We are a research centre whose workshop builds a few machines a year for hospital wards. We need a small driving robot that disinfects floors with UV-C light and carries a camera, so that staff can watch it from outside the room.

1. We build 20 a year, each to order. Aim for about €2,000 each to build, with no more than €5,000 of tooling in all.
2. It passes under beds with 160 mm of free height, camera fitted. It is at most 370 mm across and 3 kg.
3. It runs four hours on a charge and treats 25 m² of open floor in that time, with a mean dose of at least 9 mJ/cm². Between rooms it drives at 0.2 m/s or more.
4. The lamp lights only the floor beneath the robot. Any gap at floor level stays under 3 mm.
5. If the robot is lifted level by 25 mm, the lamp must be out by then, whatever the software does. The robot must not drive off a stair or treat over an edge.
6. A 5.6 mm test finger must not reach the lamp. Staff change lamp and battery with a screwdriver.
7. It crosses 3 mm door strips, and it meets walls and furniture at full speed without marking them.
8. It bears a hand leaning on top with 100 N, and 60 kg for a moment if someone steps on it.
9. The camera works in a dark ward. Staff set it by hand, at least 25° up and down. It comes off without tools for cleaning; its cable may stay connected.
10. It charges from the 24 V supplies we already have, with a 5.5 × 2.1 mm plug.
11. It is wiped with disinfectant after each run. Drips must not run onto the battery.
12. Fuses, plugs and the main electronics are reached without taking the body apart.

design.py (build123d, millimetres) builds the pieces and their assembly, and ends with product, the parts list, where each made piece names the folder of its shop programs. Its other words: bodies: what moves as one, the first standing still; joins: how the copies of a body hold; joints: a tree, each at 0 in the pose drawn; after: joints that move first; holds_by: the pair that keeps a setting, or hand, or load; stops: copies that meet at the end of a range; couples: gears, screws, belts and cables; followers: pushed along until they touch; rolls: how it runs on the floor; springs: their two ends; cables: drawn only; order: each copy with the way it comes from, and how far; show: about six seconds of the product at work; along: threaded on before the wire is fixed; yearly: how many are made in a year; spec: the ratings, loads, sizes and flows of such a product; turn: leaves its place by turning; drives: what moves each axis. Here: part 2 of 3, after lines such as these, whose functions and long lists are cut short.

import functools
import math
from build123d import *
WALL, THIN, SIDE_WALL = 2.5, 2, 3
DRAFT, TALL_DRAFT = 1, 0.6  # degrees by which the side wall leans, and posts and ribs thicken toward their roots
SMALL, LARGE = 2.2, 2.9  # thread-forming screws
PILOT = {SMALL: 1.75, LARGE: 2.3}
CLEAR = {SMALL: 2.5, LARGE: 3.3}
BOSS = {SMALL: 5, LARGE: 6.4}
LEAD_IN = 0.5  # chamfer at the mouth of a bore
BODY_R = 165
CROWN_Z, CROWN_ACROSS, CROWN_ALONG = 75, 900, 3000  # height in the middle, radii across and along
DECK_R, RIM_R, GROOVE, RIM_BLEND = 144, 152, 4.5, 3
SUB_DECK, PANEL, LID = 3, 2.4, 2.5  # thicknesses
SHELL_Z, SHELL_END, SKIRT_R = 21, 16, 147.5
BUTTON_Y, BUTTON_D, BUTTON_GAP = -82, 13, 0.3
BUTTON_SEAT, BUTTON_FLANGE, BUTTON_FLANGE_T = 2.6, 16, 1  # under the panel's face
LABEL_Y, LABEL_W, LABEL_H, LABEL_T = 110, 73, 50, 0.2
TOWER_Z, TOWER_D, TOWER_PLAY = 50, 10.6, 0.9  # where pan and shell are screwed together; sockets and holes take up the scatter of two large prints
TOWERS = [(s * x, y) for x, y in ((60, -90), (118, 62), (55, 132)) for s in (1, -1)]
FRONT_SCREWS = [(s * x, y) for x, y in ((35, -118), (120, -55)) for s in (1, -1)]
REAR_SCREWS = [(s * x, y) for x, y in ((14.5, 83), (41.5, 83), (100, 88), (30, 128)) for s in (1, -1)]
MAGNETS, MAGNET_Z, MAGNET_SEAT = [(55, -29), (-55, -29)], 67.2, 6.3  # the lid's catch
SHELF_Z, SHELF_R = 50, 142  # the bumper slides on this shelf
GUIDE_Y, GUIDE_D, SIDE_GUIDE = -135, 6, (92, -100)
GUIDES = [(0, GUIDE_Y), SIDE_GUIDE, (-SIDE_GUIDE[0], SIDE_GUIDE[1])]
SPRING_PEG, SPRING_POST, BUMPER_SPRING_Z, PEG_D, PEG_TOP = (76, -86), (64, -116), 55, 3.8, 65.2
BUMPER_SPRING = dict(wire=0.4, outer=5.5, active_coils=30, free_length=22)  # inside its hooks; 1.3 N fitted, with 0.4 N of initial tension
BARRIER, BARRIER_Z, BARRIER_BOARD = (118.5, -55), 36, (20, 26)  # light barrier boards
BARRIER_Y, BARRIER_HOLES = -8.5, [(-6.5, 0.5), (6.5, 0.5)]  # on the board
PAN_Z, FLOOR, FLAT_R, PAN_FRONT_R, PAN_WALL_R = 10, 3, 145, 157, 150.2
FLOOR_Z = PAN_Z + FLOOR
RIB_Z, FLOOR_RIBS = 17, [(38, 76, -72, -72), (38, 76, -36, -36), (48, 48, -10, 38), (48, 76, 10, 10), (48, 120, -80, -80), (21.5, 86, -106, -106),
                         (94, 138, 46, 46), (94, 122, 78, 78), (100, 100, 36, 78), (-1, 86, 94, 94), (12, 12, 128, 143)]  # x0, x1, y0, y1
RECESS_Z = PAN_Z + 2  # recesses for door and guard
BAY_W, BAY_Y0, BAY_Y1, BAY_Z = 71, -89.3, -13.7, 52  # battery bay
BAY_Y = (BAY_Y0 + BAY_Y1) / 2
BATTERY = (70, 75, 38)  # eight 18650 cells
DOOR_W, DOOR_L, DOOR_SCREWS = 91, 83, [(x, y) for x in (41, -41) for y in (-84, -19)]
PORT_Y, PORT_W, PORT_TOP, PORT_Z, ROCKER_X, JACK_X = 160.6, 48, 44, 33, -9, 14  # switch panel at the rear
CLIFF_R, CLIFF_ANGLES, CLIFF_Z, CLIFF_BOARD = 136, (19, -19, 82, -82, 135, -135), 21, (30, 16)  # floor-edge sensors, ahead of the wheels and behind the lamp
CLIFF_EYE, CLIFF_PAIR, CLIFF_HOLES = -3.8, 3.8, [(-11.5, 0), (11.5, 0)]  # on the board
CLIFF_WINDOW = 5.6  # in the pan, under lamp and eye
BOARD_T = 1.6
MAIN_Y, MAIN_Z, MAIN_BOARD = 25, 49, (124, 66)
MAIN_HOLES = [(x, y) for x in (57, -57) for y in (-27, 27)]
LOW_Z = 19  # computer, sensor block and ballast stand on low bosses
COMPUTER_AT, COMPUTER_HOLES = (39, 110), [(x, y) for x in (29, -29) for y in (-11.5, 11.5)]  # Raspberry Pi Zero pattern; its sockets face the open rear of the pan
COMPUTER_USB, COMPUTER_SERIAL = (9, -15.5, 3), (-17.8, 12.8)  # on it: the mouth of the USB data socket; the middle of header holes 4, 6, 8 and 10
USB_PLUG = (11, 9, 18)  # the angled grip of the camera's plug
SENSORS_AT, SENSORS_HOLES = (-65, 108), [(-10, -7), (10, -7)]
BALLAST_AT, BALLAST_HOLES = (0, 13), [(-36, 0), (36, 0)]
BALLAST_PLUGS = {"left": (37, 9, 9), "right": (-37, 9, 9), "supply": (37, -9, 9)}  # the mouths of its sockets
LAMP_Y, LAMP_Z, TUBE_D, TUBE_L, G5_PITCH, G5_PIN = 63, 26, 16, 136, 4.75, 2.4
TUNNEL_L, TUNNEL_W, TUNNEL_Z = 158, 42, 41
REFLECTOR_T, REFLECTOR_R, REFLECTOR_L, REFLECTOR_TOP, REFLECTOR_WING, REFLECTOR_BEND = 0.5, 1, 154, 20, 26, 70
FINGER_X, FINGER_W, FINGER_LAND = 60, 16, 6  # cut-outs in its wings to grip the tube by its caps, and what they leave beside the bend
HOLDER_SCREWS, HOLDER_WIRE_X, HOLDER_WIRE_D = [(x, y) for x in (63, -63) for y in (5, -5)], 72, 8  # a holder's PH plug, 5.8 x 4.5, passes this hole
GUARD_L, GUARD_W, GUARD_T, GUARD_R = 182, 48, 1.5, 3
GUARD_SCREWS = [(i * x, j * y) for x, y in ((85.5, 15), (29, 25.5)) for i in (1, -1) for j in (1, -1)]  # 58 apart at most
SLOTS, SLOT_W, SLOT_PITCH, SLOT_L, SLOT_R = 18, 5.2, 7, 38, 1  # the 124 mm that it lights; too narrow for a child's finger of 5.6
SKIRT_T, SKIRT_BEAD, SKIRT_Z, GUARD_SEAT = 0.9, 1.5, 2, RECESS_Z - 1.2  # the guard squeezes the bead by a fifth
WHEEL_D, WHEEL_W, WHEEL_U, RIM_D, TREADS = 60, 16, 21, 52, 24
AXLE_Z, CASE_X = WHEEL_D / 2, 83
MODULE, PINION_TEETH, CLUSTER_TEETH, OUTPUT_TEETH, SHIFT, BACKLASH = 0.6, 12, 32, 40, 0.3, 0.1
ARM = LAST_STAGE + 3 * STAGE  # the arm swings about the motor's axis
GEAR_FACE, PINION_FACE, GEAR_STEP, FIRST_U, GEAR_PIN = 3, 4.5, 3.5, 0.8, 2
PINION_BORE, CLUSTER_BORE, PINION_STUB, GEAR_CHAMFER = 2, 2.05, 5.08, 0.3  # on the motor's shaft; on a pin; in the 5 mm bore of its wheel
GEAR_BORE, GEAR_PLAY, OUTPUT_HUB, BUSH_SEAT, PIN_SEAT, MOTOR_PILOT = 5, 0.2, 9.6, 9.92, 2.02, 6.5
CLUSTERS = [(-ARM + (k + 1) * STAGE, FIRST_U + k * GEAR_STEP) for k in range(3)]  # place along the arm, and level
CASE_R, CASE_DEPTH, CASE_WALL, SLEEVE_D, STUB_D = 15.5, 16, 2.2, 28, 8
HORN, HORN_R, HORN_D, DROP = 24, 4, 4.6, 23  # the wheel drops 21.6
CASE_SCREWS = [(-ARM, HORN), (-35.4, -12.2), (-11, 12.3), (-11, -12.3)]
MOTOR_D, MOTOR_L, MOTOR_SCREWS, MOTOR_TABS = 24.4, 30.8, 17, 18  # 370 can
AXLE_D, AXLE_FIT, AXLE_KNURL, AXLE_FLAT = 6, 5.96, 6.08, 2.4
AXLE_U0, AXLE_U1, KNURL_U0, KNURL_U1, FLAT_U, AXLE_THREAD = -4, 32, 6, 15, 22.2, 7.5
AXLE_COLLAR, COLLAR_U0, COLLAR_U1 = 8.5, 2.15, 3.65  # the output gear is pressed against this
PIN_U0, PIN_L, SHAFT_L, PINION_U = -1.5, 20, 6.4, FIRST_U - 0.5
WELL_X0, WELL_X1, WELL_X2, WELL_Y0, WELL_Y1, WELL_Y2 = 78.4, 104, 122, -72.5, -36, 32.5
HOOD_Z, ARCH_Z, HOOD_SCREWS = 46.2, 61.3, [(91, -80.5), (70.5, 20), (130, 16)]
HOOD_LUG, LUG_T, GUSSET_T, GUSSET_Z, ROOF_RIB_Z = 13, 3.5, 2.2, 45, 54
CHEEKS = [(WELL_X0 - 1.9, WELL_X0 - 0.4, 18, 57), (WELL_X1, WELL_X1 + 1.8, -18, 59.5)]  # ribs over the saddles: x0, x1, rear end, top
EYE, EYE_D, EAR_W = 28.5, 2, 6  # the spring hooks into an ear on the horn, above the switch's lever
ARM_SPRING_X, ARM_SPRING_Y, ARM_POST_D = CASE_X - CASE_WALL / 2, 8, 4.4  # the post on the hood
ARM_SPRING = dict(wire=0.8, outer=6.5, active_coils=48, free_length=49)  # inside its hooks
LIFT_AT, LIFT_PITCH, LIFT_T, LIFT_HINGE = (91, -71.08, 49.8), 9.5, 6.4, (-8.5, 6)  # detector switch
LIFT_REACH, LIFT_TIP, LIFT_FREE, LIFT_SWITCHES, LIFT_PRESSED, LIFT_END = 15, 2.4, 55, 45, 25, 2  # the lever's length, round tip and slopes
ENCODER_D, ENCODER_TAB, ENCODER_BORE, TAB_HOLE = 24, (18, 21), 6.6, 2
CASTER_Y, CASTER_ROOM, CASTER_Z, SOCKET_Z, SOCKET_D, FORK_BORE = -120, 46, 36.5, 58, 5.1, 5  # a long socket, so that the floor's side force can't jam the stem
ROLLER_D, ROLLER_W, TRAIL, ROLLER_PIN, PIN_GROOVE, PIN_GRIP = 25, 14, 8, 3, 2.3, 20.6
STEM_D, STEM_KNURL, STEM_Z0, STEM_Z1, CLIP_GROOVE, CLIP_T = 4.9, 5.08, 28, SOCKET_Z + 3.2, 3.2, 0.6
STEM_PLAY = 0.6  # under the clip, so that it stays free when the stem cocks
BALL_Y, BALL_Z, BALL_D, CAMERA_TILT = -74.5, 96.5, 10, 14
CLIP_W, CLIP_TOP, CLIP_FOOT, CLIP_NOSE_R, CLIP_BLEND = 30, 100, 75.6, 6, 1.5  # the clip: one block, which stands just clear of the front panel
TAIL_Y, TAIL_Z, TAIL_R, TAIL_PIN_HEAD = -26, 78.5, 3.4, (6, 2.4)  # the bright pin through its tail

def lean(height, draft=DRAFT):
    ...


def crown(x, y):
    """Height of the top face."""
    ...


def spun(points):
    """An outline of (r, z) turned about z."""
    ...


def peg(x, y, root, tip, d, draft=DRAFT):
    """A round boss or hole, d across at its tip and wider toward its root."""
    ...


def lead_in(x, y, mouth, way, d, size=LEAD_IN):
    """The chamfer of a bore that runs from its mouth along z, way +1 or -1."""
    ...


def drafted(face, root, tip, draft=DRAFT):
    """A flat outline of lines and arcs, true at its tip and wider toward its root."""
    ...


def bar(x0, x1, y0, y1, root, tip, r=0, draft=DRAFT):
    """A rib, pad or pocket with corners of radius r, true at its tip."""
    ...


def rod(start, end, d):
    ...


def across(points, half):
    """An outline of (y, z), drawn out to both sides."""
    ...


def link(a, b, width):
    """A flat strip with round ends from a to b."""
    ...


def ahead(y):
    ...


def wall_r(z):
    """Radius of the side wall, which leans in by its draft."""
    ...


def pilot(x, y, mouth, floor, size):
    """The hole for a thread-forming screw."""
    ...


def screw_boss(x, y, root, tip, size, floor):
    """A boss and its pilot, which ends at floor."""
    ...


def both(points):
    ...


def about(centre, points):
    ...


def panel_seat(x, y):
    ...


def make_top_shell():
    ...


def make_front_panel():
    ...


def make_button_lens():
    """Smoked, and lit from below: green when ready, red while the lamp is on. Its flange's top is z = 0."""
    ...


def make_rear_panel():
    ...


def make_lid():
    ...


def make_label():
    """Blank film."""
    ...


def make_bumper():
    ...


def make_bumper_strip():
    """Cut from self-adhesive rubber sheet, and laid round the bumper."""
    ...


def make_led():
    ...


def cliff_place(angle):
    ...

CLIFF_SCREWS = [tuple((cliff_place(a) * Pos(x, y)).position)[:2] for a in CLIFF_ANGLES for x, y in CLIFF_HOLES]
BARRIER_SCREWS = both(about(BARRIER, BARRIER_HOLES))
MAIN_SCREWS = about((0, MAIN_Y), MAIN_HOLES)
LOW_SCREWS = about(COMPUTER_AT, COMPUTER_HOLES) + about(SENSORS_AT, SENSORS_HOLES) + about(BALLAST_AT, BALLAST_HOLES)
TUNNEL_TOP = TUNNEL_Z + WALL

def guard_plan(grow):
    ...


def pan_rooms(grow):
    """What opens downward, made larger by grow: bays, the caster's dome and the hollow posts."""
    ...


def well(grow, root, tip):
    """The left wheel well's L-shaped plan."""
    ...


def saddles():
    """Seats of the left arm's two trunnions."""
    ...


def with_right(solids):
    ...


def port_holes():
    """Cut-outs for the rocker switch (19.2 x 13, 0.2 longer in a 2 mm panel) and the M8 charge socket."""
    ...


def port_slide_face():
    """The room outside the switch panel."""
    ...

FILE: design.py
def make_base_pan():
    lip = wall_r(SHELL_Z) - SIDE_WALL - 0.3
    with BuildPart() as pan:
        add(spun([(0, PAN_Z), (FLAT_R, PAN_Z), (BODY_R - 0.5, SHELL_Z - 1.5), (BODY_R - 0.5, SHELL_Z), (lip, SHELL_Z), (lip - 0.2, SHELL_Z + 4),
                  (lip - THIN, SHELL_Z + 4), (lip - THIN - 0.2, SHELL_Z - 0.4), (FLAT_R - 0.6, FLOOR_Z), (0, FLOOR_Z)]))
        add(ahead(SHELL_END + THIN + 1) - peg(0, 0, 0, SHELL_Z, 2 * PAN_FRONT_R, 0) - peg(0, 0, SHELL_Z, SHELL_Z + 5, 2 * PAN_FRONT_R, 0), mode=Mode.SUBTRACT)
        top = SHELF_Z - 0.3
        wall = spun([(PAN_WALL_R - 1.4, FLOOR_Z + 1), (PAN_WALL_R + 1.4, FLOOR_Z + 2), (PAN_WALL_R + 1, top), (PAN_WALL_R - 1, top)])
        add(wall & ahead(SHELL_END - 2))
        # The flat switch panel stands in the shell's notch
        add(port_slide_face(), mode=Mode.SUBTRACT)
        add(across([(PORT_Y, SHELL_Z - 2), (PORT_Y, PORT_TOP), (PORT_Y - 1.9, PORT_TOP), (PORT_Y - 2.2, SHELL_Z - 3)], PORT_W)
            & bar(-PORT_W / 2, PORT_W / 2, 0, BODY_R, PAN_Z, PORT_TOP))
        add(pan_rooms(WALL) + with_right([well(WALL, PAN_Z + 1, AXLE_Z)]))
        add(with_right([bar(x0 - 0.7, x1 + 0.7, y0 - 0.7, y1 + 0.7, PAN_Z + 1, RIB_Z) for x0, x1, y0, y1 in FLOOR_RIBS]))
        posts = [peg(x, y, TOWER_Z - 1, TOWER_Z + 1.2, TOWER_D) for x, y in TOWERS]
        posts += [peg(0, CASTER_Y, CASTER_Z + 1, SOCKET_Z, 9.4), peg(0, GUIDE_Y, CASTER_Z + 1, SHELF_Z, 8.4)]
        posts += [peg(x, y, SHELF_Z - 8, SHELF_Z, 8.8) for x, y in GUIDES[1:]]
        posts += [bar(x - 7.5, x + 7.5, y - 0.7, y + 0.7, PAN_Z + 1, SHELF_Z, draft=TALL_DRAFT) for x, y in GUIDES[1:]]  # fins that the shelf slides on
        posts += [peg(x, y, SHELF_Z, SHELF_Z + THIN + 0.3, GUIDE_D, 0) for x, y in GUIDES]
        posts += [peg(x, y, BUMPER_SPRING_Z - 3, PEG_TOP, PEG_D, TALL_DRAFT) for x, y in both([SPRING_POST])]
        posts += [cliff_place(a) * bar(-0.55, 0.55, CLIFF_EYE - 3.5, CLIFF_EYE + 3.5, PAN_Z + 1 - CLIFF_Z, -0.5) for a in CLIFF_ANGLES]  # screens between lamp and eye
        bosses = [screw_boss(x, y, PAN_Z + 1, CLIFF_Z, SMALL, FLOOR_Z - 0.6) for x, y in CLIFF_SCREWS]
        bosses += [screw_boss(x, y, PAN_Z + 1, LOW_Z, SMALL, FLOOR_Z - 0.6) for x, y in LOW_SCREWS]
        bosses += [screw_boss(x, y, PAN_Z + 1, BARRIER_Z, SMALL, BARRIER_Z - 10) for x, y in BARRIER_SCREWS]
        bosses += [screw_boss(x, y, PAN_Z + 1, AXLE_Z, LARGE, FLOOR_Z + 3) for x, y in both(HOOD_SCREWS)]
        bosses += [screw_boss(x, y, MAIN_Z - 11 if y < MAIN_Y else TUNNEL_Z + 1, MAIN_Z, SMALL, MAIN_Z - (9 if y < MAIN_Y else 5.8)) for x, y in MAIN_SCREWS]
        below = [(x, y, RECESS_Z, RECESS_Z + 10) for x, y in DOOR_SCREWS + about((0, LAMP_Y), GUARD_SCREWS)]
        below += [(x, y, TUNNEL_Z, TUNNEL_Z + 7.6) for x, y in about((0, LAMP_Y), HOLDER_SCREWS)]
        add(posts + [boss for boss, _ in bosses] + [peg(x, y, z0 + 1, z1, BOSS[SMALL]) for x, y, z0, z1 in below])
        add([bar(x - 8, x + 8, y - 0.7, y + 0.7, PAN_Z + 1, BARRIER_Z - 4, draft=TALL_DRAFT) for x, y in both([(BARRIER[0], BARRIER[1] + BARRIER_HOLES[0][1])])])
        add(pan_rooms(0) + with_right([well(0.2, AXLE_Z + 1, PAN_Z - 1)]), mode=Mode.SUBTRACT)
        add([peg(x, y, RECESS_Z, GUARD_SEAT, BOSS[SMALL]) for x, y in about((0, LAMP_Y), GUARD_SCREWS)])  # the guard seats on these
        add(with_right(saddles()) + port_holes(), mode=Mode.SUBTRACT)
        holes = [hole for _, hole in bosses] + [pilot(x, y, z0 - 1.2, z1 - 0.8, SMALL) for x, y, z0, z1 in below]
        holes += [peg(x, y, TOWER_Z + 2, TOWER_Z, BOSS[LARGE] + TOWER_PLAY) + peg(x, y, TOWER_Z, TOWER_Z - WALL, LARGE + TOWER_PLAY, 0) for x, y in TOWERS]
        holes += [pilot(x, y, SHELF_Z + 3, SHELF_Z - 7, LARGE) for x, y in GUIDES]
        holes += [peg(0, CASTER_Y, CASTER_Z, SOCKET_Z, SOCKET_D, 0), lead_in(0, CASTER_Y, CASTER_Z, 1, SOCKET_D, 0.3)]
        holes += [peg(x, LAMP_Y, TUNNEL_Z, TUNNEL_TOP, HOLDER_WIRE_D, 0) for x in (HOLDER_WIRE_X, -HOLDER_WIRE_X)]
        holes += [cliff_place(a) * peg(x, CLIFF_EYE, FLOOR_Z - CLIFF_Z, PAN_Z - CLIFF_Z, CLIFF_WINDOW, 0) for a in CLIFF_ANGLES for x in (CLIFF_PAIR, -CLIFF_PAIR)]
        holes += [bar(x - 1.5, x + 1.5, y, y + 20, BAY_Z + WALL, BAY_Z, 1.2, 0) for x in range(-24, 25, 8) for y in (BAY_Y0 + 6, BAY_Y0 + 32)]  # battery vents
        holes += [bar(-7, 7, BAY_Y1 - 9, BAY_Y1 - 2, BAY_Z + WALL, BAY_Z, 2, 0)]  # the battery's lead and plug
        holes += [bar(s * x - 1.2, s * x + 1.2, 96, 120, FLOOR_Z, PAN_Z, 1, 0) for x in (38, 44, 50) for s in (1, -1)]  # floor vents
        add(holes, mode=Mode.SUBTRACT)
    return pan.part


def make_battery_door():
    with BuildPart() as door:
        add(bar(-DOOR_W / 2, DOOR_W / 2, -DOOR_L / 2, DOOR_L / 2, 0, RECESS_Z - PAN_Z, 3))
        for s in (1, -1):  # two tongues that find the bay
            add(bar(-25, 25, s * (BATTERY[1] / 2 - 1.2), s * (BATTERY[1] / 2 + 0.4), 1, 4))
        add([peg(x, y - BAY_Y, 0, 3, CLEAR[SMALL], 0) for x, y in DOOR_SCREWS], mode=Mode.SUBTRACT)
    return door.part


def make_battery():
    with BuildPart() as pack:
        Box(*BATTERY, align=(Align.CENTER, Align.CENTER, Align.MIN))
        fillet(pack.edges().filter_by(Axis.X), 8)
    return pack.part


BATTERY_PAD = (56, 8, 3)  # foam strips, drawn as cut


def make_battery_pad():
    with BuildPart() as pad:
        Box(*BATTERY_PAD, align=(Align.CENTER, Align.CENTER, Align.MAX))
    return pad.part


# Wheel modules
def gear_face(teeth, shift, turn=0):
    """Involute teeth, 20 degrees; a tooth points along x until it is turned by so many pitches."""
    pitch_r, angle = MODULE * teeth / 2, math.radians(20)
    base, tip, root = pitch_r * math.cos(angle), pitch_r + MODULE * (1 + shift), pitch_r - MODULE * (1.25 - shift)
    involute = lambda r: math.tan(math.acos(min(base / r, 1))) - math.acos(min(base / r, 1))
    half = lambda r: (MODULE * (math.pi / 2 + 2 * shift * math.tan(angle)) - BACKLASH) / (2 * pitch_r) + involute(pitch_r) - involute(r)
    start, edges = max(base, root), []
    radii = [start + (tip - start) * k for k in (0, 0.35, 1)]
    for k in range(teeth):
        at = lambda r, a: Vector(r, 0).rotate(Axis.Z, math.degrees(a) + 360 * (k + turn) / teeth)
        edges += [Edge.make_three_point_arc(*(at(r, s * half(r)) for r in radii)) for s in (1, -1)]
        edges += [Edge.make_line(at(tip, -half(tip)), at(tip, half(tip))), Edge.make_line(at(root, half(start)), at(root, 2 * math.pi / teeth - half(start)))]
        edges += [Edge.make_line(at(root, s * half(start)), at(start, s * half(start))) for s in (1, -1) if start > root]
    return Face(Wire(edges))


def bore(z0, z1, d, size=GEAR_CHAMFER):
    """A through bore with a lead-in at z0."""
    return [peg(0, 0, z0, z1, d, 0), lead_in(0, 0, z0, math.copysign(1, z1 - z0), d, size)]


MOTOR_PINION_L = round(SHAFT_L - CASE_WALL - PINION_U, 2)


def make_motor_pinion():
    """Pressed on the knurl of the 2 mm shaft, flush with its end."""
    with BuildPart() as pinion:
        extrude(gear_face(PINION_TEETH, SHIFT, 0.5), MOTOR_PINION_L, dir=(0, 0, 1))
        add(bore(0, MOTOR_PINION_L, PINION_BORE), mode=Mode.SUBTRACT)
    return pinion.part


def make_cluster_pinion():
    """Runs greased on its pin. The stub is drawn as turned: its knurl stands 0.15 higher"""
    r, c = PINION_STUB / 2, GEAR_CHAMFER
    with BuildPart() as pinion:
        extrude(gear_face(PINION_TEETH, SHIFT, 0.5).moved(Pos(0, 0, GEAR_FACE)), PINION_FACE, dir=(0, 0, 1))
        add(spun([(0, 0), (r - c, 0), (r, c), (r, GEAR_FACE), (0, GEAR_FACE)]))
        add(bore(0, GEAR_FACE + PINION_FACE, CLUSTER_BORE), mode=Mode.SUBTRACT)
    return pinion.part


def make_cluster_gear():
    """Pressed on the pinion's stub, up to its teeth."""
    with BuildPart() as gear:
        extrude(gear_face(CLUSTER_TEETH, -SHIFT), GEAR_FACE, dir=(0, 0, 1))
        add(bore(GEAR_FACE, 0, GEAR_BORE), mode=Mode.SUBTRACT)
    return gear.part


OUTPUT_U, OUTPUT_FACE, OUTPUT_END = FIRST_U + 3 * GEAR_STEP, GEAR_FACE + 1, CASE_DEPTH - 0.3


def make_output_gear():
    with BuildPart() as gear:
        extrude(gear_face(OUTPUT_TEETH, -SHIFT).moved(Pos(0, 0, OUTPUT_U)), OUTPUT_FACE, dir=(0, 0, 1))
        add(peg(0, 0, COLLAR_U1, OUTPUT_END, OUTPUT_HUB, 0))
        add(bore(COLLAR_U1, OUTPUT_END, AXLE_D, LEAD_IN), mode=Mode.SUBTRACT)
    return gear.part


def case_plan(inset=0):
    with BuildSketch() as plan:
        add(link((0, 0), (-ARM, 0), 2 * (CASE_R - inset)))
    return plan.sketch


def case_plate(ear=False):
    with BuildSketch() as plan:
        add(link((0, 0), (-ARM, 0), 2 * CASE_R))
        add(link((-ARM, 0), (-ARM, HORN), 2 * HORN_R))
        if ear:
            add(link((-ARM, HORN), (-ARM, EYE), EAR_W))
    return plan.sketch


def make_left_gear_case():
    with BuildPart() as case:
        extrude(case_plate(ear=True), -CASE_WALL)
        add(drafted(case_plan(0.2), 0, CASE_DEPTH, TALL_DRAFT))
        add([peg(0, 0, 0, AXLE_U0, 14), peg(-ARM, 0, 0, -4.2, 2 * CASE_R - 0.2), peg(-ARM, 0, -4, -8, SLEEVE_D, 0)])
        add([peg(x, 0, 0, AXLE_U0, 5.6, 0) for x, _ in CLUSTERS])  # room for the drill's point
        add(drafted(case_plan(THIN + 0.2), CASE_DEPTH, 0, TALL_DRAFT), mode=Mode.SUBTRACT)
        add([peg(x, y, 0, CASE_DEPTH, HORN_D, TALL_DRAFT) for x, y in CASE_SCREWS] + [peg(x, 0, 0, u - GEAR_PLAY, 4.6) for x, u in CLUSTERS])
        add([pilot(x, y, CASE_DEPTH, 6, SMALL) for x, y in CASE_SCREWS], mode=Mode.SUBTRACT)
        add([peg(x, 0, CASE_DEPTH, PIN_U0, PIN_SEAT, 0) for x, _ in CLUSTERS], mode=Mode.SUBTRACT)
        add([lead_in(x, 0, u - GEAR_PLAY, -1, PIN_SEAT, 0.4) for x, u in CLUSTERS], mode=Mode.SUBTRACT)
        add([peg(-ARM, 0, -9, -CASE_WALL, MOTOR_D + 0.4, 0), peg(-ARM, 0, -CASE_WALL, 0, MOTOR_PILOT, 0), peg(0, 0, AXLE_U0, 0, BUSH_SEAT, 0)], mode=Mode.SUBTRACT)
        add([lead_in(-ARM, 0, -8, 1, MOTOR_D + 0.4), lead_in(0, 0, 0, -1, BUSH_SEAT, 0.4)], mode=Mode.SUBTRACT)
        add([peg(-ARM, s * MOTOR_SCREWS / 2, -CASE_WALL, 0, 2.3, 0) for s in (1, -1)] + [peg(-ARM, EYE, -CASE_WALL, 0, EYE_D, 0)], mode=Mode.SUBTRACT)
    return case.part


COVER_U, PIN_U1 = CASE_DEPTH + CASE_WALL, PIN_U0 + PIN_L + 0.3


def make_left_gear_cover():
    stub = WELL_X1 - CASE_X
    with BuildPart() as cover:
        add(drafted(case_plate(), CASE_DEPTH, COVER_U, 0))
        add([peg(0, 0, CASE_DEPTH, CASE_DEPTH + 4, 14), peg(-ARM, 0, COVER_U, stub - 0.3, 10.4), peg(-ARM, 0, COVER_U, stub + 3, STUB_D - 0.1, 0)])
        pin_bosses = [(x, u + GEAR_FACE + PINION_FACE + GEAR_PLAY) for x, u in CLUSTERS]
        add([peg(x, 0, CASE_DEPTH, tip, 4.6) for x, mouth in pin_bosses for tip in (mouth, PIN_U1 + 1.7)])
        rim = drafted(case_plan(THIN + 0.35), CASE_DEPTH, CASE_DEPTH - 1.5, 0) - drafted(case_plan(THIN + 1.55), CASE_DEPTH, CASE_DEPTH - 1.5, 0)
        add(rim & bar(-2 * ARM, -ARM + 12, -CASE_R, CASE_R, CASE_DEPTH, 0, draft=0))  # a tongue that finds the case
        add([peg(x, y, CASE_DEPTH, COVER_U, CLEAR[SMALL], 0) for x, y in CASE_SCREWS], mode=Mode.SUBTRACT)
        add([peg(x, 0, 0, PIN_U1, PIN_SEAT, 0) for x, _ in CLUSTERS], mode=Mode.SUBTRACT)
        add([lead_in(x, 0, mouth, 1, PIN_SEAT) for x, mouth in pin_bosses], mode=Mode.SUBTRACT)
        add([peg(0, 0, CASE_DEPTH, CASE_DEPTH + 4, BUSH_SEAT, 0), lead_in(0, 0, CASE_DEPTH + 4, -1, BUSH_SEAT, 0.4), peg(-ARM, 0, CASE_DEPTH, stub + 1, 4.2)], mode=Mode.SUBTRACT)
    return cover.part


def hood_body(grow):
    """The left hood's room, made larger by grow."""
    x0, x1, x2, y0, y1, y2 = WELL_X0 - grow, WELL_X1 + grow, WELL_X2 + grow, WELL_Y0 - grow, WELL_Y1 - grow, WELL_Y2 + grow
    root = AXLE_Z - (0 if grow else 1)
    box = bar(x0, x1, y0, y2, root, HOOD_Z + grow, draft=TALL_DRAFT)
    box = box.fillet(12 + grow, [box.edges().filter_by(Axis.X).group_by(Axis.Z)[-1].sort_by(Axis.Y)[-1]])
    arch = bar(WELL_X1 - 1.5 - grow, x2, y1, y2 + 0.3, root, ARCH_Z + grow, draft=TALL_DRAFT)
    arch = arch.fillet(26 + grow, arch.edges().filter_by(Axis.X).group_by(Axis.Z)[-1])
    return box + arch


def horn_slot():
    """The horn and its screw stand up through the roof; the slot's sloping rear face stops the dropped arm."""
    a = math.radians(DROP)
    rear = lambda z: -ARM + (z - AXLE_Z) * math.tan(a) + (HORN_R + 0.05) / math.cos(a)
    front, top = -ARM - HORN_R - 0.8, HOOD_Z + THIN + 0.5
    profile = across([(front, HOOD_Z), (rear(HOOD_Z), HOOD_Z), (rear(top), top), (front - lean(top - HOOD_Z), top)], BODY_R)
    return profile & bar(CASE_X - CASE_WALL - 0.7, WELL_X1 - 0.3, -BODY_R, 0, top, HOOD_Z)


def hood_lug(x, y):
    """A screw lug between two gussets."""
    way = Vector(min(max(x, WELL_X0), WELL_X2) - x, max(y, WELL_Y0) - y)
    reach, top = way.length, AXLE_Z + LUG_T
    slope = across([(-2, AXLE_Z + 1), (-2, top), (reach - THIN, GUSSET_Z), (reach, GUSSET_Z), (reach, AXLE_Z + 1)], HOOD_LUG)
    gussets = [slope & bar(s * (HOOD_LUG / 2 - 0.5 - GUSSET_T), s * (HOOD_LUG / 2 - 0.5), -5, 15, AXLE_Z, GUSSET_Z, draft=TALL_DRAFT) for s in (1, -1)]
    place = Pos(x, y) * Rot(0, 0, math.degrees(math.atan2(-way.X, way.Y)))
    return [place * solid for solid in (drafted(link((0, 0), (0, reach + 2), HOOD_LUG), AXLE_Z, top, 0), *gussets)]


def make_left_wheel_hood():
    """Spring and switch lie open on its roof."""
    x, y, z = LIFT_AT
    screws, roof = [(x + s * LIFT_PITCH / 2, y) for s in (1, -1)], HOOD_Z + THIN / 2
    post_top = round(crown(ARM_SPRING_X + ARM_POST_D / 2, ARM_SPRING_Y) - GROOVE - SUB_DECK - 0.5, 1)  # so near the shell that no hook climbs off
    front, outer = Vector(HOOD_SCREWS[0]), Vector(HOOD_SCREWS[2])
    along = (outer - front).normalized() * 0.4
    with BuildPart() as hood:
        add(hood_body(THIN))
        add([solid for spot in HOOD_SCREWS for solid in hood_lug(*spot)])
        add([bar(x0, x1, WELL_Y0, end, roof, top, draft=TALL_DRAFT) for x0, x1, end, top in CHEEKS])
        add(bar(WELL_X0 - 1, WELL_X1 - 2, -3.5, -0.5, roof, ROOF_RIB_Z))  # backs the stop under it
        add([hood_body(0), horn_slot()], mode=Mode.SUBTRACT)
        add(bar(WELL_X0 - 1, WELL_X1 - 2, -4, 0, roof, AXLE_Z + CASE_R))  # stop that carries the robot, on both plates of the arm
        add([peg(ARM_SPRING_X, ARM_SPRING_Y, roof, post_top, ARM_POST_D, TALL_DRAFT),
             bar(ARM_SPRING_X - 0.7, ARM_SPRING_X + 0.7, ARM_SPRING_Y - 12, ARM_SPRING_Y + 10, roof, AXLE_Z + EYE - ARM_SPRING["outer"] / 2 - 0.3)])
        add([peg(sx, sy, roof, tip, 4.6) for sx, sy in screws for tip in (z, z - 6.8)])
        # Two collars find the pan's bosses, a round one beside the trunnions and a long one, with 0.15 of play a side
        add([peg(front.X, front.Y, AXLE_Z, AXLE_Z - THIN, 9.4), drafted(link(outer - along, outer + along, 9.4), AXLE_Z, AXLE_Z - THIN)])
        add([peg(front.X, front.Y, AXLE_Z - THIN, AXLE_Z, BOSS[LARGE] + 0.3, 10), drafted(link(outer - along, outer + along, BOSS[LARGE] + 0.3), AXLE_Z - THIN, AXLE_Z, 10)], mode=Mode.SUBTRACT)
        add([peg(sx, sy, z, z - 7, PILOT[SMALL], 0) for sx, sy in screws] + [peg(sx, sy, AXLE_Z, AXLE_Z + LUG_T, CLEAR[LARGE], 0) for sx, sy in HOOD_SCREWS], mode=Mode.SUBTRACT)
        add(saddles(), mode=Mode.SUBTRACT)
    return hood.part


def mirrored(part, plane):
    with BuildPart() as other:
        add(mirror(part, plane, mode=Mode.PRIVATE))
    return other.part


def make_right_gear_case():
    return mirrored(make_left_gear_case(), Plane.XY)


def make_right_gear_cover():
    return mirrored(make_left_gear_cover(), Plane.XY)


def make_right_wheel_hood():
    return mirrored(make_left_wheel_hood(), Plane.YZ)


def make_axle():
    """The gear's seat is drawn as turned: its knurl stands 0.15 higher"""
    r, k, c = AXLE_FIT / 2, AXLE_KNURL / 2, 0.4
    with BuildPart() as axle:
        add(spun([(0, AXLE_U0), (r - c, AXLE_U0), (r, AXLE_U0 + c), (r, COLLAR_U0), (AXLE_COLLAR / 2, COLLAR_U0), (AXLE_COLLAR / 2, COLLAR_U1), (r, COLLAR_U1),
                  (r, KNURL_U0 - 0.5), (k, KNURL_U0), (k, KNURL_U1), (r, KNURL_U1 + 0.5), (r, AXLE_U1 - c), (r - c, AXLE_U1), (0, AXLE_U1)]))
        add([bar(s * AXLE_FLAT, s * 5, -5, 5, FLAT_U, AXLE_U1, draft=0) for s in (1, -1)], mode=Mode.SUBTRACT)
        add(spun([(0, AXLE_U1), (1.5, AXLE_U1), (1.5, AXLE_U1 - AXLE_THREAD), (1.25, AXLE_U1 - AXLE_THREAD), (1.25, AXLE_U1 - AXLE_THREAD - 1.7), (0, AXLE_U1 - AXLE_THREAD - 2.45)]),
            mode=Mode.SUBTRACT)  # M3
    return axle.part


WHEEL_MID = WHEEL_U + WHEEL_W / 2


def rim_profile():
    """The hub's outside, with the bead that keys the tyre."""
    r, u0, u1 = RIM_D / 2, WHEEL_U, WHEEL_U + WHEEL_W
    return [(r - 0.2, u0), (r, WHEEL_MID - 1), (r + 0.8, WHEEL_MID - 0.8), (r + 0.8, WHEEL_MID + 0.8), (r, WHEEL_MID + 1), (r - 0.2, u1)]


def make_wheel_hub():
    r, u0, u1, web = RIM_D / 2, WHEEL_U, WHEEL_U + WHEEL_W, AXLE_U1
    with BuildPart() as hub:
        add(spun([(0, web), (r - 2.1, web), (r - 1.9, u0), *rim_profile(), (r - 1.9, u1), (r - 2.1, web + THIN), (0, web + THIN)]))
        add(peg(0, 0, web, FLAT_U + 0.2, 10))
        add(spun([(7.6, web), (7.8, u0), (9.2, u0), (9.4, web)]))  # hair labyrinth round the bush
        with PolarLocations(0, 6):
            add(bar(8.5, r - 1.2, -0.55, 0.55, web, u0 + 2))
        add(peg(0, 0, u0, web, AXLE_D + 0.2, 0) & bar(-AXLE_FLAT - 0.1, AXLE_FLAT + 0.1, -5, 5, u0, web, draft=0), mode=Mode.SUBTRACT)
        add(lead_in(0, 0, FLAT_U + 0.2, 1, AXLE_D + 0.2), mode=Mode.SUBTRACT)
        add(peg(0, 0, web, u1, 3.4, 0), mode=Mode.SUBTRACT)
    return hub.part


def make_tyre():
    r, u0, u1 = WHEEL_D / 2, WHEEL_U, WHEEL_U + WHEEL_W
    with BuildPart() as tyre:
        add(spun([*rim_profile(), (r - 1, u1), (r - 0.1, u1 - 1), (r, WHEEL_MID), (r - 0.1, u0 + 1), (r - 1, u0)]))
        for side, start in ((u0 - 1, 0), (u1 + 1, 180 / TREADS)):  # staggered tread
            with PolarLocations(0, TREADS, start):
                add(bar(r - 1.4, r + 1, -1.2, 1.2, side, WHEEL_MID + math.copysign(0.8, side - WHEEL_MID)), mode=Mode.SUBTRACT)
    return tyre.part


def make_motor():
    """370 can without its shaft; its face on z = 0."""
    with BuildPart() as can:
        add(peg(0, 0, 0, -MOTOR_L, MOTOR_D, 0))
        chamfer(can.edges().filter_by(GeomType.CIRCLE), 0.5)
        add([peg(0, 0, 0, 1.6, 6.4, 0), peg(0, 0, -MOTOR_L, -MOTOR_L - 1.5, 6, 0)])
        add([bar(x - 0.25, x + 0.25, -0.9, 0.9, -MOTOR_L, -MOTOR_L - 2.6, draft=0) for x in (MOTOR_TABS / 2, -MOTOR_TABS / 2)])
        add([peg(0, s * MOTOR_SCREWS / 2, 0, -3.5, 2, 0) for s in (1, -1)] + [peg(0, 0, 2, -MOTOR_L - 2, 2.04, 0)], mode=Mode.SUBTRACT)
    return can.part


def make_motor_shaft():
    """Knurled to 2.04 under the pinion, and under the encoder's disc, but drawn smooth"""
    tail, knurl = -MOTOR_L - 6, SHAFT_L - MOTOR_PINION_L
    with BuildPart() as shaft:
        add(spun([(0, tail), (0.7, tail), (1, tail + 0.3), (1, knurl), (1.02, knurl + 0.3), (1.02, SHAFT_L - 0.3), (0.7, SHAFT_L), (0, SHAFT_L)]))
    return shaft.part


def make_encoder_magnet():
    """A flat anvil presses it flush with the shaft's end."""
    with BuildPart() as disc:
        add(peg(0, 0, 0, 2.5, 14, 0) - peg(0, 0, 0, 2.5, 1.95, 0))
        add(lead_in(0, 0, 0, 1, 1.95, 0.3), mode=Mode.SUBTRACT)
    return disc.part


def make_bush():
    """Sintered bush 6 x 10 x 6, flange 14 x 2 on z = 0."""
    with BuildPart() as bush:
        add(spun([(3, -4), (4.7, -4), (5, -3.7), (5, 0), (7, 0), (7, 2), (3.3, 2), (3, 1.7)]))
    return bush.part


def spring_tube(spring, length):
    with BuildPart() as tube:
        add(peg(0, 0, 0, length, spring["outer"], 0) - peg(0, 0, 0, length, spring["outer"] - 2 * spring["wire"], 0))
    return tube.part


ARM_SPRING_L = ARM + ARM_SPRING_Y + (ARM_POST_D - EYE_D) / 2  # inside the hooks, which bear on the rear edge of the eye and the far face of the post
BUMPER_SPRING_L = math.dist(SPRING_PEG, SPRING_POST) + PEG_D + 0.2  # over the far faces of peg and post


def make_arm_spring():
    return spring_tube(ARM_SPRING, ARM_SPRING_L)


def make_bumper_spring():
    return spring_tube(BUMPER_SPRING, BUMPER_SPRING_L)


def make_lift_switch():
    """Its contact wipes along a track, so it stays shut through the lever's whole overtravel."""
    x, y = LIFT_HINGE
    with BuildPart() as case:
        add([bar(-10, 10, -3, y - 1.4, 0, LIFT_T, 0.4, 0), peg(x, y, 0, LIFT_T, 3.4, 0), bar(x - 1.4, x + 1.4, 0, y, 0, LIFT_T, draft=0), bar(-2.4, 2.4, -4.5, -3, 1.7, LIFT_T - 1.7, draft=0)])
        add([peg(s * LIFT_PITCH / 2, 0, 0, LIFT_T, 2.35, 0) for s in (1, -1)] + [peg(x, y, 0.4, LIFT_T - 0.4, 1.3, 0)], mode=Mode.SUBTRACT)
        add(bar(x - 2, x + 3, y - 1.4, y + 2, 1, LIFT_T - 1, draft=0), mode=Mode.SUBTRACT)
    return case.part


def make_lift_lever():
    with BuildPart() as lever:
        with Locations(Location((*LIFT_HINGE, LIFT_T / 2), (0, 0, LIFT_PRESSED))):
            Cylinder(0.6, LIFT_T - 0.9)
            with Locations((0, 0), (LIFT_REACH, 0)):
                Cylinder(LIFT_TIP / 2, 4.2)
            with Locations((LIFT_REACH / 2, 0)):
                Box(LIFT_REACH, 1.2, 4.2)
    return lever.part


# Caster, its roller trailing toward +y
FORK_Z = ROLLER_D + 1.5
FORK_HALF = ROLLER_W / 2 + 0.6


def fork_pin_hole():
    return rod((-15, TRAIL, ROLLER_D / 2), (15, TRAIL, ROLLER_D / 2), ROLLER_PIN + 0.2)

def make_caster_fork():
    z, top = ROLLER_D / 2, FORK_Z + WALL
    with BuildPart() as fork:
        with BuildSketch(Plane.YZ) as cheek:
            Polygon((-7, FORK_Z), (TRAIL - 4, z - 2.5), (TRAIL + 4.5, z - 2), (TRAIL + 7, FORK_Z), align=None)
            with Locations((TRAIL, z)):
                Circle(4.9)
        cheeks = extrude(cheek.sketch, amount=15, both=True, mode=Mode.PRIVATE)
        add([cheeks & bar(s * FORK_HALF, s * (FORK_HALF + 2.4), -20, 20, FORK_Z, 0, draft=TALL_DRAFT) for s in (1, -1)])
        add(bar(-FORK_HALF - 3, FORK_HALF + 3, -8, TRAIL + 8, FORK_Z, top, 1))
        add([peg(0, 0, top, CASTER_Z - 1, 10), peg(0, 0, CASTER_Z - 1, CASTER_Z, 7.8, 45)])  # a narrow thrust face
        r = FORK_BORE / 2
        add(spun([(0, CASTER_Z), (r, CASTER_Z), (r, STEM_Z0), (1.25, STEM_Z0 - 0.75), (1.25, FORK_Z), (0, FORK_Z)]), mode=Mode.SUBTRACT)  # the stem is pressed down to the drill's cone
        add([lead_in(0, 0, CASTER_Z, -1, FORK_BORE), fork_pin_hole()], mode=Mode.SUBTRACT)
    return fork.part


ROLLER_CROWN, ROLLER_BOSS, ROLLER_L, ROLLER_BORE = 1.4, 7, ROLLER_W + 0.4, 3.2


def make_caster_roller():
    """A barrel with a thrust boss at each end."""
    r, half, boss = ROLLER_D / 2, ROLLER_W / 2, ROLLER_BOSS / 2
    with BuildPart() as roller:
        with BuildSketch(Plane.XZ):
            with BuildLine():
                ThreePointArc((r - ROLLER_CROWN, half), (r, 0), (r - ROLLER_CROWN, -half))
                Polyline((r - ROLLER_CROWN, -half), (boss, -half), (boss, -ROLLER_L / 2), (0, -ROLLER_L / 2), (0, ROLLER_L / 2), (boss, ROLLER_L / 2), (boss, half), (r - ROLLER_CROWN, half))
            make_face()
        revolve(axis=Axis.Z)
        add(bore(ROLLER_L / 2, -ROLLER_L / 2, ROLLER_BORE), mode=Mode.SUBTRACT)
    return roller.part


STEM_GROOVE_Z = SOCKET_Z + STEM_PLAY


def make_caster_stem():
    """Runs in PTFE grease, as the fork's thrust face does. The fork's seat is drawn as turned: its knurl stands 0.15 higher"""
    r, k, g, z = STEM_D / 2, STEM_KNURL / 2, CLIP_GROOVE / 2, STEM_GROOVE_Z
    with BuildPart() as stem:
        add(spun([(0, STEM_Z0), (k - 0.4, STEM_Z0), (k, STEM_Z0 + 0.4), (k, CASTER_Z - 1.5), (r, CASTER_Z - 1), (r, z), (g, z), (g, z + CLIP_T + 0.05), (r, z + CLIP_T + 0.05),
                  (r, STEM_Z1 - 0.4), (r - 0.4, STEM_Z1), (0, STEM_Z1)]))
    return stem.part


def headed_pin(grip, head_d, head_h, dome=0):
    """A 3 mm hinge pin with a groove for an E-clip, about the middle of its grip."""
    r, g, z = ROLLER_PIN / 2, PIN_GROOVE / 2, grip / 2
    with BuildPart() as pin:
        add(spun([(0, -z - head_h), (head_d / 2, -z - head_h), (head_d / 2, -z), (r, -z), (r, z), (g, z), (g, z + CLIP_T + 0.05), (r, z + CLIP_T + 0.05), (r, z + 1.7), (r - 0.3, z + 2), (0, z + 2)]))
        if dome:
            fillet(pin.edges().filter_by(GeomType.CIRCLE).sort_by(Axis.Z)[0], dome)
    return pin.part


def e_clip(groove, outside):
    with BuildPart() as clip:
        add(peg(0, 0, 0, CLIP_T, outside, 0))
        add([peg(0, 0, 0, CLIP_T, groove, 0), bar(-0.42 * groove, 0.42 * groove, 0, 5, 0, CLIP_T, draft=0)], mode=Mode.SUBTRACT)
    return clip.part


# Lamp, about the point under the tube's middle
HOLDER_Z = TUNNEL_Z - REFLECTOR_T
HOLDER_FOOT = 3


def make_reflector():
    t, r, a = REFLECTOR_T, REFLECTOR_R, math.radians(REFLECTOR_BEND)
    with BuildPart() as reflector:
        with BuildSketch(Plane.YZ):
            with BuildLine():
                half = Line((0, 0), (REFLECTOR_TOP / 2, 0))
                bend = JernArc(half @ 1, (1, 0), r, -REFLECTOR_BEND)
                wing = PolarLine(bend @ 1, REFLECTOR_WING, -REFLECTOR_BEND)
                edge = Line(wing @ 1, wing @ 1 + Vector(math.sin(a), math.cos(a)) * t)
                back = PolarLine(edge @ 1, REFLECTOR_WING, 180 - REFLECTOR_BEND)
                outer = RadiusArc(back @ 1, (REFLECTOR_TOP / 2, t), -(r + t))
                Polyline(outer @ 1, (0, t), (0, 0))
            make_face()
            mirror(about=Plane.YZ)
        extrude(amount=REFLECTOR_L / 2, both=True)
        add([peg(x, y, 0, t, CLEAR[SMALL], 0) for x, y in HOLDER_SCREWS] + [peg(s * HOLDER_WIRE_X, 0, 0, t, HOLDER_WIRE_D, 0) for s in (1, -1)], mode=Mode.SUBTRACT)
        wing_root = Location((0, *tuple(bend @ 1)[:2]), (-REFLECTOR_BEND, 0, 0))
        cuts = [wing_root * bar(x - FINGER_W / 2, x + FINGER_W / 2, FINGER_LAND, REFLECTOR_WING + 1, -1, 1, draft=0) for x in (FINGER_X, -FINGER_X)]
        add(cuts + [cut.mirror(Plane.XZ) for cut in cuts], mode=Mode.SUBTRACT)
    return reflector.part


def make_uv_tube():
    with BuildPart() as tube:
        add(rod((-TUBE_L / 2, 0, 0), (TUBE_L / 2, 0, 0), TUBE_D - 0.6))
        for s in (1, -1):
            add(rod((s * (TUBE_L / 2 - 8), 0, 0), (s * TUBE_L / 2, 0, 0), TUBE_D))
            add([rod((s * TUBE_L / 2, y, 0), (s * (TUBE_L / 2 + 7), y, 0), G5_PIN) for y in (G5_PITCH / 2, -G5_PITCH / 2)])
    return tube.part


def make_lamp_holder():
    """G5 holder: each pin snaps up a slot into its contact; the leads leave by a collar on its back."""
    x0, x1 = TUBE_L / 2 + 0.3, TUNNEL_L / 2 - 1
    with BuildPart() as holder:
        add([bar(x0, x1, -8.5, 8.5, LAMP_Z, HOLDER_Z, draft=0), rod((x0, 0, LAMP_Z), (x1, 0, LAMP_Z), 17)])
        add(bar(HOLDER_SCREWS[0][0] - 4, x0, -8.5, 8.5, HOLDER_Z - HOLDER_FOOT, HOLDER_Z, draft=0))
        add(peg(HOLDER_WIRE_X, 0, HOLDER_Z, TUNNEL_TOP, HOLDER_WIRE_D - 1, 0) - peg(HOLDER_WIRE_X, 0, HOLDER_Z, TUNNEL_TOP, 4.5, 0))
        for y in (G5_PITCH / 2, -G5_PITCH / 2):
            add([rod((x0, y, LAMP_Z), (x0 + 7.2, y, LAMP_Z), G5_PIN + 0.04), bar(x0, x0 + 7.2, y - 0.9, y + 0.9, 0, LAMP_Z, draft=0),
                 bar(x0, x0 + 7.2, y - 1, y + 1, LAMP_Z - 9, LAMP_Z - 2, draft=5)], mode=Mode.SUBTRACT)
        add([peg(x, y, 0, HOLDER_Z, CLEAR[SMALL], 0) for x, y in HOLDER_SCREWS[:2]], mode=Mode.SUBTRACT)
    return holder.part


def guard_slots():
    return [(k - (SLOTS - 1) / 2) * SLOT_PITCH for k in range(SLOTS)]


def make_lamp_guard():
    with BuildPart() as guard:
        with BuildSketch():
            add(guard_plan(0))
            with Locations(*[(x, 0) for x in guard_slots()]):
                RectangleRounded(SLOT_W, SLOT_L, SLOT_R, mode=Mode.SUBTRACT)
            with Locations(*GUARD_SCREWS):
                Circle(CLEAR[SMALL] / 2, mode=Mode.SUBTRACT)
        extrude(amount=GUARD_T)
    return guard.part


def make_light_skirt():
    """The bead on its flange is drawn as moulded: the guard squeezes it."""
    z = RECESS_Z - SKIRT_T
    with BuildPart() as skirt:
        add(drafted(guard_plan(1.6), RECESS_Z, SKIRT_Z))
        add(drafted(guard_plan(0.3), SKIRT_Z, z), mode=Mode.SUBTRACT)
        tip = RECESS_Z - SKIRT_BEAD
        add(drafted(guard_plan(-0.9), z, tip, 0) - drafted(guard_plan(-2), z, tip, 0))
        add(bar(-TUNNEL_L / 2, TUNNEL_L / 2, -TUNNEL_W / 2, TUNNEL_W / 2, z, RECESS_Z, 2, 0), mode=Mode.SUBTRACT)
        add([peg(sx, sy, z, RECESS_Z, BOSS[SMALL] + 0.3, 0) for sx, sy in GUARD_SCREWS], mode=Mode.SUBTRACT)
    return skirt.part


# Boards and bought units
def bare_board(size, holes, thickness=BOARD_T, hole=2.4):
    with BuildPart() as board:
        with BuildSketch():
            RectangleRounded(*size, 2)
            with Locations(*holes):
                Circle(hole / 2, mode=Mode.SUBTRACT)
        extrude(amount=thickness)
    return board.part


def make_main_board():
    return bare_board(MAIN_BOARD, MAIN_HOLES)


def make_cliff_board():
    return bare_board(CLIFF_BOARD, CLIFF_HOLES)


def make_bumper_board():
    return bare_board(BARRIER_BOARD, BARRIER_HOLES)


def make_encoder_board():
    with BuildPart() as board:
        with BuildSketch():
            Circle(ENCODER_D / 2)
            Rectangle(*ENCODER_TAB, align=(Align.CENTER, Align.MIN))
            Circle(ENCODER_BORE / 2, mode=Mode.SUBTRACT)
            with Locations((MOTOR_TABS / 2, 0), (-MOTOR_TABS / 2, 0)):
                Circle(TAB_HOLE / 2, mode=Mode.SUBTRACT)
        extrude(amount=BOARD_T)
    return board.part


def make_computer():
    with BuildPart() as computer:
        add(bare_board((65, 30), COMPUTER_HOLES, hole=2.75))
        add([bar(-13, 2, -7, 8, BOARD_T, 3, draft=0), bar(5, 17, -5, 7, BOARD_T, 3.2, draft=0), bar(-31, -19, -4, 8, BOARD_T, 3, draft=0)])  # processor, radio, card
        add([bar(x - w / 2, x + w / 2, -15.5, -9.5, BOARD_T, 4.4, draft=0) for x, w in ((-20, 11), (COMPUTER_USB[0], 7.5), (21.5, 7.5))])  # HDMI, USB data, USB power
        add(Pos(*COMPUTER_USB) * usb_shell(0.03), mode=Mode.SUBTRACT)
        x, y = COMPUTER_SERIAL
        add(bar(x - 6.2, x + 6.2, y - 3.4, y + 2.2, BOARD_T, BOARD_T + 7, draft=0))  # keyed XH socket: 5 V, ground, TXD, RXD
    return computer.part


def usb_shell(grip=0):
    """Micro-B, 6.9 x 1.8, from the socket's mouth inward; the socket's spring leaves close it by grip on each side."""
    return bar(grip - 3.45, 3.45 - grip, 0, 3.5, grip - 0.9, 0.9 - grip, draft=0)


def make_camera_plug():
    """Moulded onto the cable, which leaves it upward."""
    w, depth, height = USB_PLUG
    with BuildPart() as plug:
        add([usb_shell(), bar(-3.45, 3.45, -2, 0, -0.9, 0.9, draft=0), bar(-w / 2, w / 2, -2 - depth, -2, -3.5, height - 3.5, 2, 0)])
    return plug.part


def make_sensor_block():
    with BuildPart() as block:
        add(bare_board((26, 20), SENSORS_HOLES))
        add([bar(-2, 2, -6, -2, BOARD_T, 2.6, draft=0), bar(-7, 7, 4, 8.5, BOARD_T, 7.6, draft=0)])
    return block.part


def make_ballast():
    with BuildPart() as ballast:
        add(bare_board((80, 12), BALLAST_HOLES))
        add(bar(-31, 31, -14, 14, 0, 16, 2, 0))
        add([bar(math.copysign(30, x), x, y - 3, y + 3, z - 2.4, z + 2.4, draft=0) for x, y, z in BALLAST_PLUGS.values()])  # keyed sockets
    return ballast.part


def make_touch_sensor():
    with BuildPart() as sensor:
        add([bar(-8, 8, -8, 10, 0, -1, 1, 0), bar(-6, 6, 5, 9.5, -1, -5, draft=0)])
    return sensor.part


def make_rocker_housing():
    """21 x 15 rocker switch; the panel's face is z = 0."""
    with BuildPart() as housing:
        add([bar(-10.5, 10.5, -7.5, 7.5, 0, 2, 1, 0), bar(-9.45, 9.45, -6.35, 6.35, 0, -12.5, draft=0)])
        with BuildSketch(Plane.XZ):  # snap wedges
            Polygon((9.4, -2.15), (10.15, -2.9), (9.4, -8.1), align=None)
            mirror(about=Plane.YZ)
        extrude(amount=2.9, both=True)
        add([bar(x - 0.4, x + 0.4, -2.4, 2.4, -12.5, -20, draft=0) for x in (0, 7)])
        add([bar(-8.45, 8.45, -5.65, 5.65, 3, -4.6, draft=0), rod((0, -6.1, 1), (0, 6.1, 1), 1.3)], mode=Mode.SUBTRACT)
    return housing.part


def make_rocker():
    with BuildPart() as rocker:
        with Locations(Location((0, 0, 1), (0, -10, 0))):
            add(Rot(0, 0, 90) * across([(0, 1.3), (7.8, 2.7), (8, -2), (-8, -2), (-7.8, 2.7)], 5.5))
        add(rod((0, -6.05, 1), (0, 6.05, 1), 1.2))
    return rocker.part


def make_charge_socket():
    with BuildPart() as jack:
        add(spun([(0, -13), (3.25, -13), (3.25, -8), (4, -8), (4, 0), (5, 0), (5, 2), (2.8, 2), (2.8, -7), (1, -7), (1, 0.5), (0, 0.5)]))
    return jack.part


def make_socket_nut():
    with BuildPart() as nut:
        with BuildSketch():
            RegularPolygon(5.5, 6, major_radius=False)
            Circle(4, mode=Mode.SUBTRACT)
        extrude(amount=2)
    return nut.part


def screw(d, length, head_d, head_h, point):
    """Pan head with a cross recess; the shank points to -z."""
    with BuildPart() as part:
        add(spun([(0, -length), (0.1 * d if point else 0.38 * d, -length), (d / 2, -length + (0.8 if point else 0.12) * d), (d / 2, 0), (head_d / 2, 0),
                  (head_d / 2, 0.55 * head_h), (0.33 * head_d, head_h), (0, head_h)]))
        with Locations((0, 0, head_h)):
            Box(0.55 * head_d, 0.12 * head_d, head_h, mode=Mode.SUBTRACT)
            Box(0.12 * head_d, 0.55 * head_d, head_h, mode=Mode.SUBTRACT)
    return part.part


@functools.cache
def tapping(d, length):
    return screw(d, length, *{SMALL: (4.2, 1.83), LARGE: (5.5, 2.41)}[d], True)


def ring(bore, outside, height):
    with BuildPart() as part:
        add(peg(0, 0, 0, height, outside, 0))
        if bore:
            add(peg(0, 0, 0, height, bore, 0), mode=Mode.SUBTRACT)
    return part.part


def dowel(d, length):
    with BuildPart() as pin:
        add(peg(0, 0, 0, length, d, 0))
        chamfer(pin.edges().filter_by(GeomType.CIRCLE), d / 10)
    return pin.part


# Places
SIDES = {"left": 1, "right": -1}
DOWN = Rot(180, 0, 0)
HEAD = Pos(0, BALL_Y, BALL_Z) * Rot(-CAMERA_TILT, 0, 0)
CASTER = Pos(0, CASTER_Y, 0)
PORT = Location(Plane((0, PORT_Y, PORT_Z), x_dir=(1, 0, 0), z_dir=(0, 1, 0)))
MOTOR_TAIL = -CASE_WALL - MOTOR_L
COMPUTER = Pos(*COMPUTER_AT, LOW_Z) * Rot(0, 0, 180)
TAIL, TAIL_GRIP = Pos(0, TAIL_Y, TAIL_Z) * Rot(0, -90, 0), CLIP_W + 0.6
BUTTON = Pos(0, BUTTON_Y, crown(0, BUTTON_Y) - BUTTON_SEAT)


def module(side):
    return Location(Plane((side * CASE_X, 0, AXLE_Z), x_dir=(0, 1, 0), z_dir=(1, 0, 0)))


def on_arms(part, *spots, inboard=False):
    """Copies on the left arm, then on the right one, at (x, y, level)."""
    return [module(s) * Pos(x, y, s * u) * Rot(0, 180 * ((s < 0) != inboard), 0) * part for s in (1, -1) for x, y, u in spots]


def lift_place(side):
    x, y, z = LIFT_AT
    return Pos(x, y, z) if side > 0 else Pos(-x, y, z + LIFT_T) * Rot(0, 180, 0)


def toward(start, end):
    return Location(Plane(start, z_dir=Vector(end) - Vector(start)))


def arm_spring_ends(side):
    return [[side * ARM_SPRING_X, -ARM + EYE_D / 2 + y, AXLE_Z + EYE] for y in (0, ARM_SPRING_L)]


def bumper_spring_ends(side):
    a, b = (Vector(side * x, y, BUMPER_SPRING_Z) for x, y in (SPRING_POST, SPRING_PEG))
    start = a - (b - a).normalized() * (PEG_D / 2 + 0.1)
    return list(start), list(start + (b - a).normalized() * BUMPER_SPRING_L)


def at(place, *point):
    return list((place * Pos(*point)).position)


if __name__ == "__main__":
    small_6, small_9, small_13, large_9 = tapping(SMALL, 6.5), tapping(SMALL, 9.5), tapping(SMALL, 13), tapping(LARGE, 9.5)
    magnet, bush, led, lamp_holder, pad = ring(0, 6, 3), make_bush(), make_led(), make_lamp_holder(), make_battery_pad()
    cliff_board, bumper_board, lift_switch, lift_lever = make_cliff_board(), make_bumper_board(), make_lift_switch(), make_lift_lever()
    arm_spring, bumper_spring, guide_washer = make_arm_spring(), make_bumper_spring(), ring(3.7, 11, 0.8)
    assembly = Compound(children=[
        Location() * make_base_pan(),  # Base pan-1
        Location() * make_top_shell(),  # Top shell-1
        Location() * make_front_panel(),  # Front panel-1
        Location() * make_rear_panel(),  # Rear panel-1
        Location() * make_lid(),  # Lid-1
        Pos(0, LABEL_Y, crown(0, LABEL_Y)) * Rot(-math.degrees(LABEL_Y / CROWN_ALONG), 0, 0) * make_label(),  # Label-1
        *[Pos(x, y, TOWER_Z - WALL) * DOWN * large_9 for x, y in TOWERS],  # Shell screw
        *[Pos(x, y, panel_seat(x, y) - THIN) * DOWN * small_6 for x, y in FRONT_SCREWS + REAR_SCREWS],  # Panel screw
        *[Pos(x, y, MAGNET_Z - 3.1) * magnet for x, y in MAGNETS],  # Shell magnet
        *[Pos(x, y, MAGNET_Z + 0.1) * magnet for x, y in MAGNETS],  # Lid magnet
        BUTTON * make_button_lens(),  # Button lens-1
        BUTTON * Pos(0, 0, -BUTTON_FLANGE_T) * make_touch_sensor(),  # Touch sensor-1
        Location() * make_bumper(),  # Bumper-1
        Location() * make_bumper_strip(),  # Bumper strip-1
        *[Pos(x, y, SHELF_Z + THIN + 0.3) * guide_washer for x, y in GUIDES],  # Guide washer
        *[Pos(x, y, SHELF_Z + THIN + 1.1) * large_9 for x, y in GUIDES],  # Guide screw
        *[toward(*bumper_spring_ends(s)) * bumper_spring for s in (1, -1)],  # Bumper spring
        *[Pos(x, y, BARRIER_Z) * bumper_board for x, y in both([BARRIER])],  # Bumper board
        *[Pos(x, y, BARRIER_Z + BOARD_T) * small_9 for x, y in BARRIER_SCREWS],  # Bumper board screw
        module(1) * make_left_gear_case(),  # Left gear case-1
        module(-1) * make_right_gear_case(),  # Right gear case-1
        module(1) * make_left_gear_cover(),  # Left gear cover-1
        module(-1) * make_right_gear_cover(),  # Right gear cover-1
        *on_arms(small_9, *[(x, y, COVER_U) for x, y in CASE_SCREWS]),  # Case screw
        *on_arms(make_motor(), (-ARM, 0, -CASE_WALL)),  # Motor
        *on_arms(make_motor_shaft(), (-ARM, 0, -CASE_WALL)),  # Motor shaft
        *on_arms(screw(2, 5, 4, 1.6, False), (-ARM, MOTOR_SCREWS / 2, 0), (-ARM, -MOTOR_SCREWS / 2, 0)),  # Motor screw
        *on_arms(make_encoder_board(), (-ARM, 0, MOTOR_TAIL), inboard=True),  # Encoder board
        *on_arms(make_encoder_magnet(), (-ARM, 0, MOTOR_TAIL - 3.5), inboard=True),  # Encoder magnet
        *on_arms(make_motor_pinion(), (-ARM, 0, PINION_U)),  # Motor pinion
        *on_arms(dowel(GEAR_PIN, PIN_L), *[(x, 0, PIN_U0) for x, _ in CLUSTERS]),  # Gear pin
        *on_arms(make_cluster_pinion(), *[(x, 0, u) for x, u in CLUSTERS]),  # Cluster pinion
        *on_arms(make_cluster_gear(), *[(x, 0, u) for x, u in CLUSTERS]),  # Cluster gear
        *on_arms(make_output_gear(), (0, 0, 0)),  # Output gear
        *on_arms(make_axle(), (0, 0, 0)),  # Axle
        *on_arms(bush, (0, 0, 0), (0, 0, CASE_DEPTH + 4)),  # Axle bush
        *on_arms(make_wheel_hub(), (0, 0, 0)),  # Wheel hub
        *on_arms(make_tyre(), (0, 0, 0)),  # Tyre
        *on_arms(ring(3.2, 7, 0.5), (0, 0, AXLE_U1 + THIN)),  # Wheel washer
        *on_arms(screw(3, 8, 5.6, 2.4, False), (0, 0, AXLE_U1 + THIN + 0.5)),  # Wheel screw
        *[toward(*arm_spring_ends(s)) * arm_spring for s in (1, -1)],  # Arm spring
        Location() * make_left_wheel_hood(),  # Left wheel hood-1
        Location() * make_right_wheel_hood(),  # Right wheel hood-1
        *[Pos(x, y, AXLE_Z + LUG_T) * large_9 for x, y in both(HOOD_SCREWS)],  # Hood screw
        *[lift_place(s) * lift_switch for s in (1, -1)],  # Lift switch
        *[lift_place(s) * lift_lever for s in (1, -1)],  # Lift switch lever
        *[Pos(s * LIFT_AT[0] + k * LIFT_PITCH / 2, LIFT_AT[1], LIFT_AT[2] + LIFT_T) * small_13 for s in (1, -1) for k in (1, -1)],  # Switch screw
        CASTER * make_caster_fork(),  # Caster fork-1
        CASTER * make_caster_stem(),  # Caster stem-1
        CASTER * Pos(0, 0, STEM_GROOVE_Z) * e_clip(CLIP_GROOVE, 7),  # Caster clip-1
        CASTER * Pos(0, TRAIL, ROLLER_D / 2) * Rot(0, 90, 0) * make_caster_roller(),  # Caster roller-1
        CASTER * Pos(0, TRAIL, ROLLER_D / 2) * Rot(0, 90, 0) * headed_pin(PIN_GRIP, 5, 1),  # Roller pin-1
        CASTER * Pos(PIN_GRIP / 2, TRAIL, ROLLER_D / 2) * Rot(0, 90, 0) * Rot(0, 0, 90) * e_clip(PIN_GROOVE, 6),  # Roller clip-1
        Pos(0, BAY_Y, RECESS_Z) * make_battery(),  # Battery-1
        *[Pos(0, BAY_Y0 + y, BAY_Z) * pad for y in (12, 60)],  # Battery pad
        Pos(0, BAY_Y, PAN_Z) * make_battery_door(),  # Battery door-1
        *[Pos(x, y, PAN_Z) * DOWN * small_9 for x, y in DOOR_SCREWS],  # Door screw
        Pos(0, LAMP_Y, HOLDER_Z) * make_reflector(),  # Reflector-1
        *[Pos(0, LAMP_Y, 0) * Rot(0, 0, a) * lamp_holder for a in (0, 180)],  # Lamp holder
        *[Pos(x, LAMP_Y + y, HOLDER_Z - HOLDER_FOOT) * DOWN * small_9 for x, y in HOLDER_SCREWS],  # Holder screw
        Pos(0, LAMP_Y, LAMP_Z) * make_uv_tube(),  # UV-C tube-1
        Pos(0, LAMP_Y, 0) * make_light_skirt(),  # Light skirt-1
        Pos(0, LAMP_Y, GUARD_SEAT - GUARD_T) * make_lamp_guard(),  # Lamp guard-1
        *[Pos(x, LAMP_Y + y, GUARD_SEAT - GUARD_T) * DOWN * small_9 for x, y in GUARD_SCREWS],  # Guard screw
        Pos(*BALLAST_AT, LOW_Z) * make_ballast(),  # Ballast-1
        COMPUTER * make_computer(),  # Computer-1
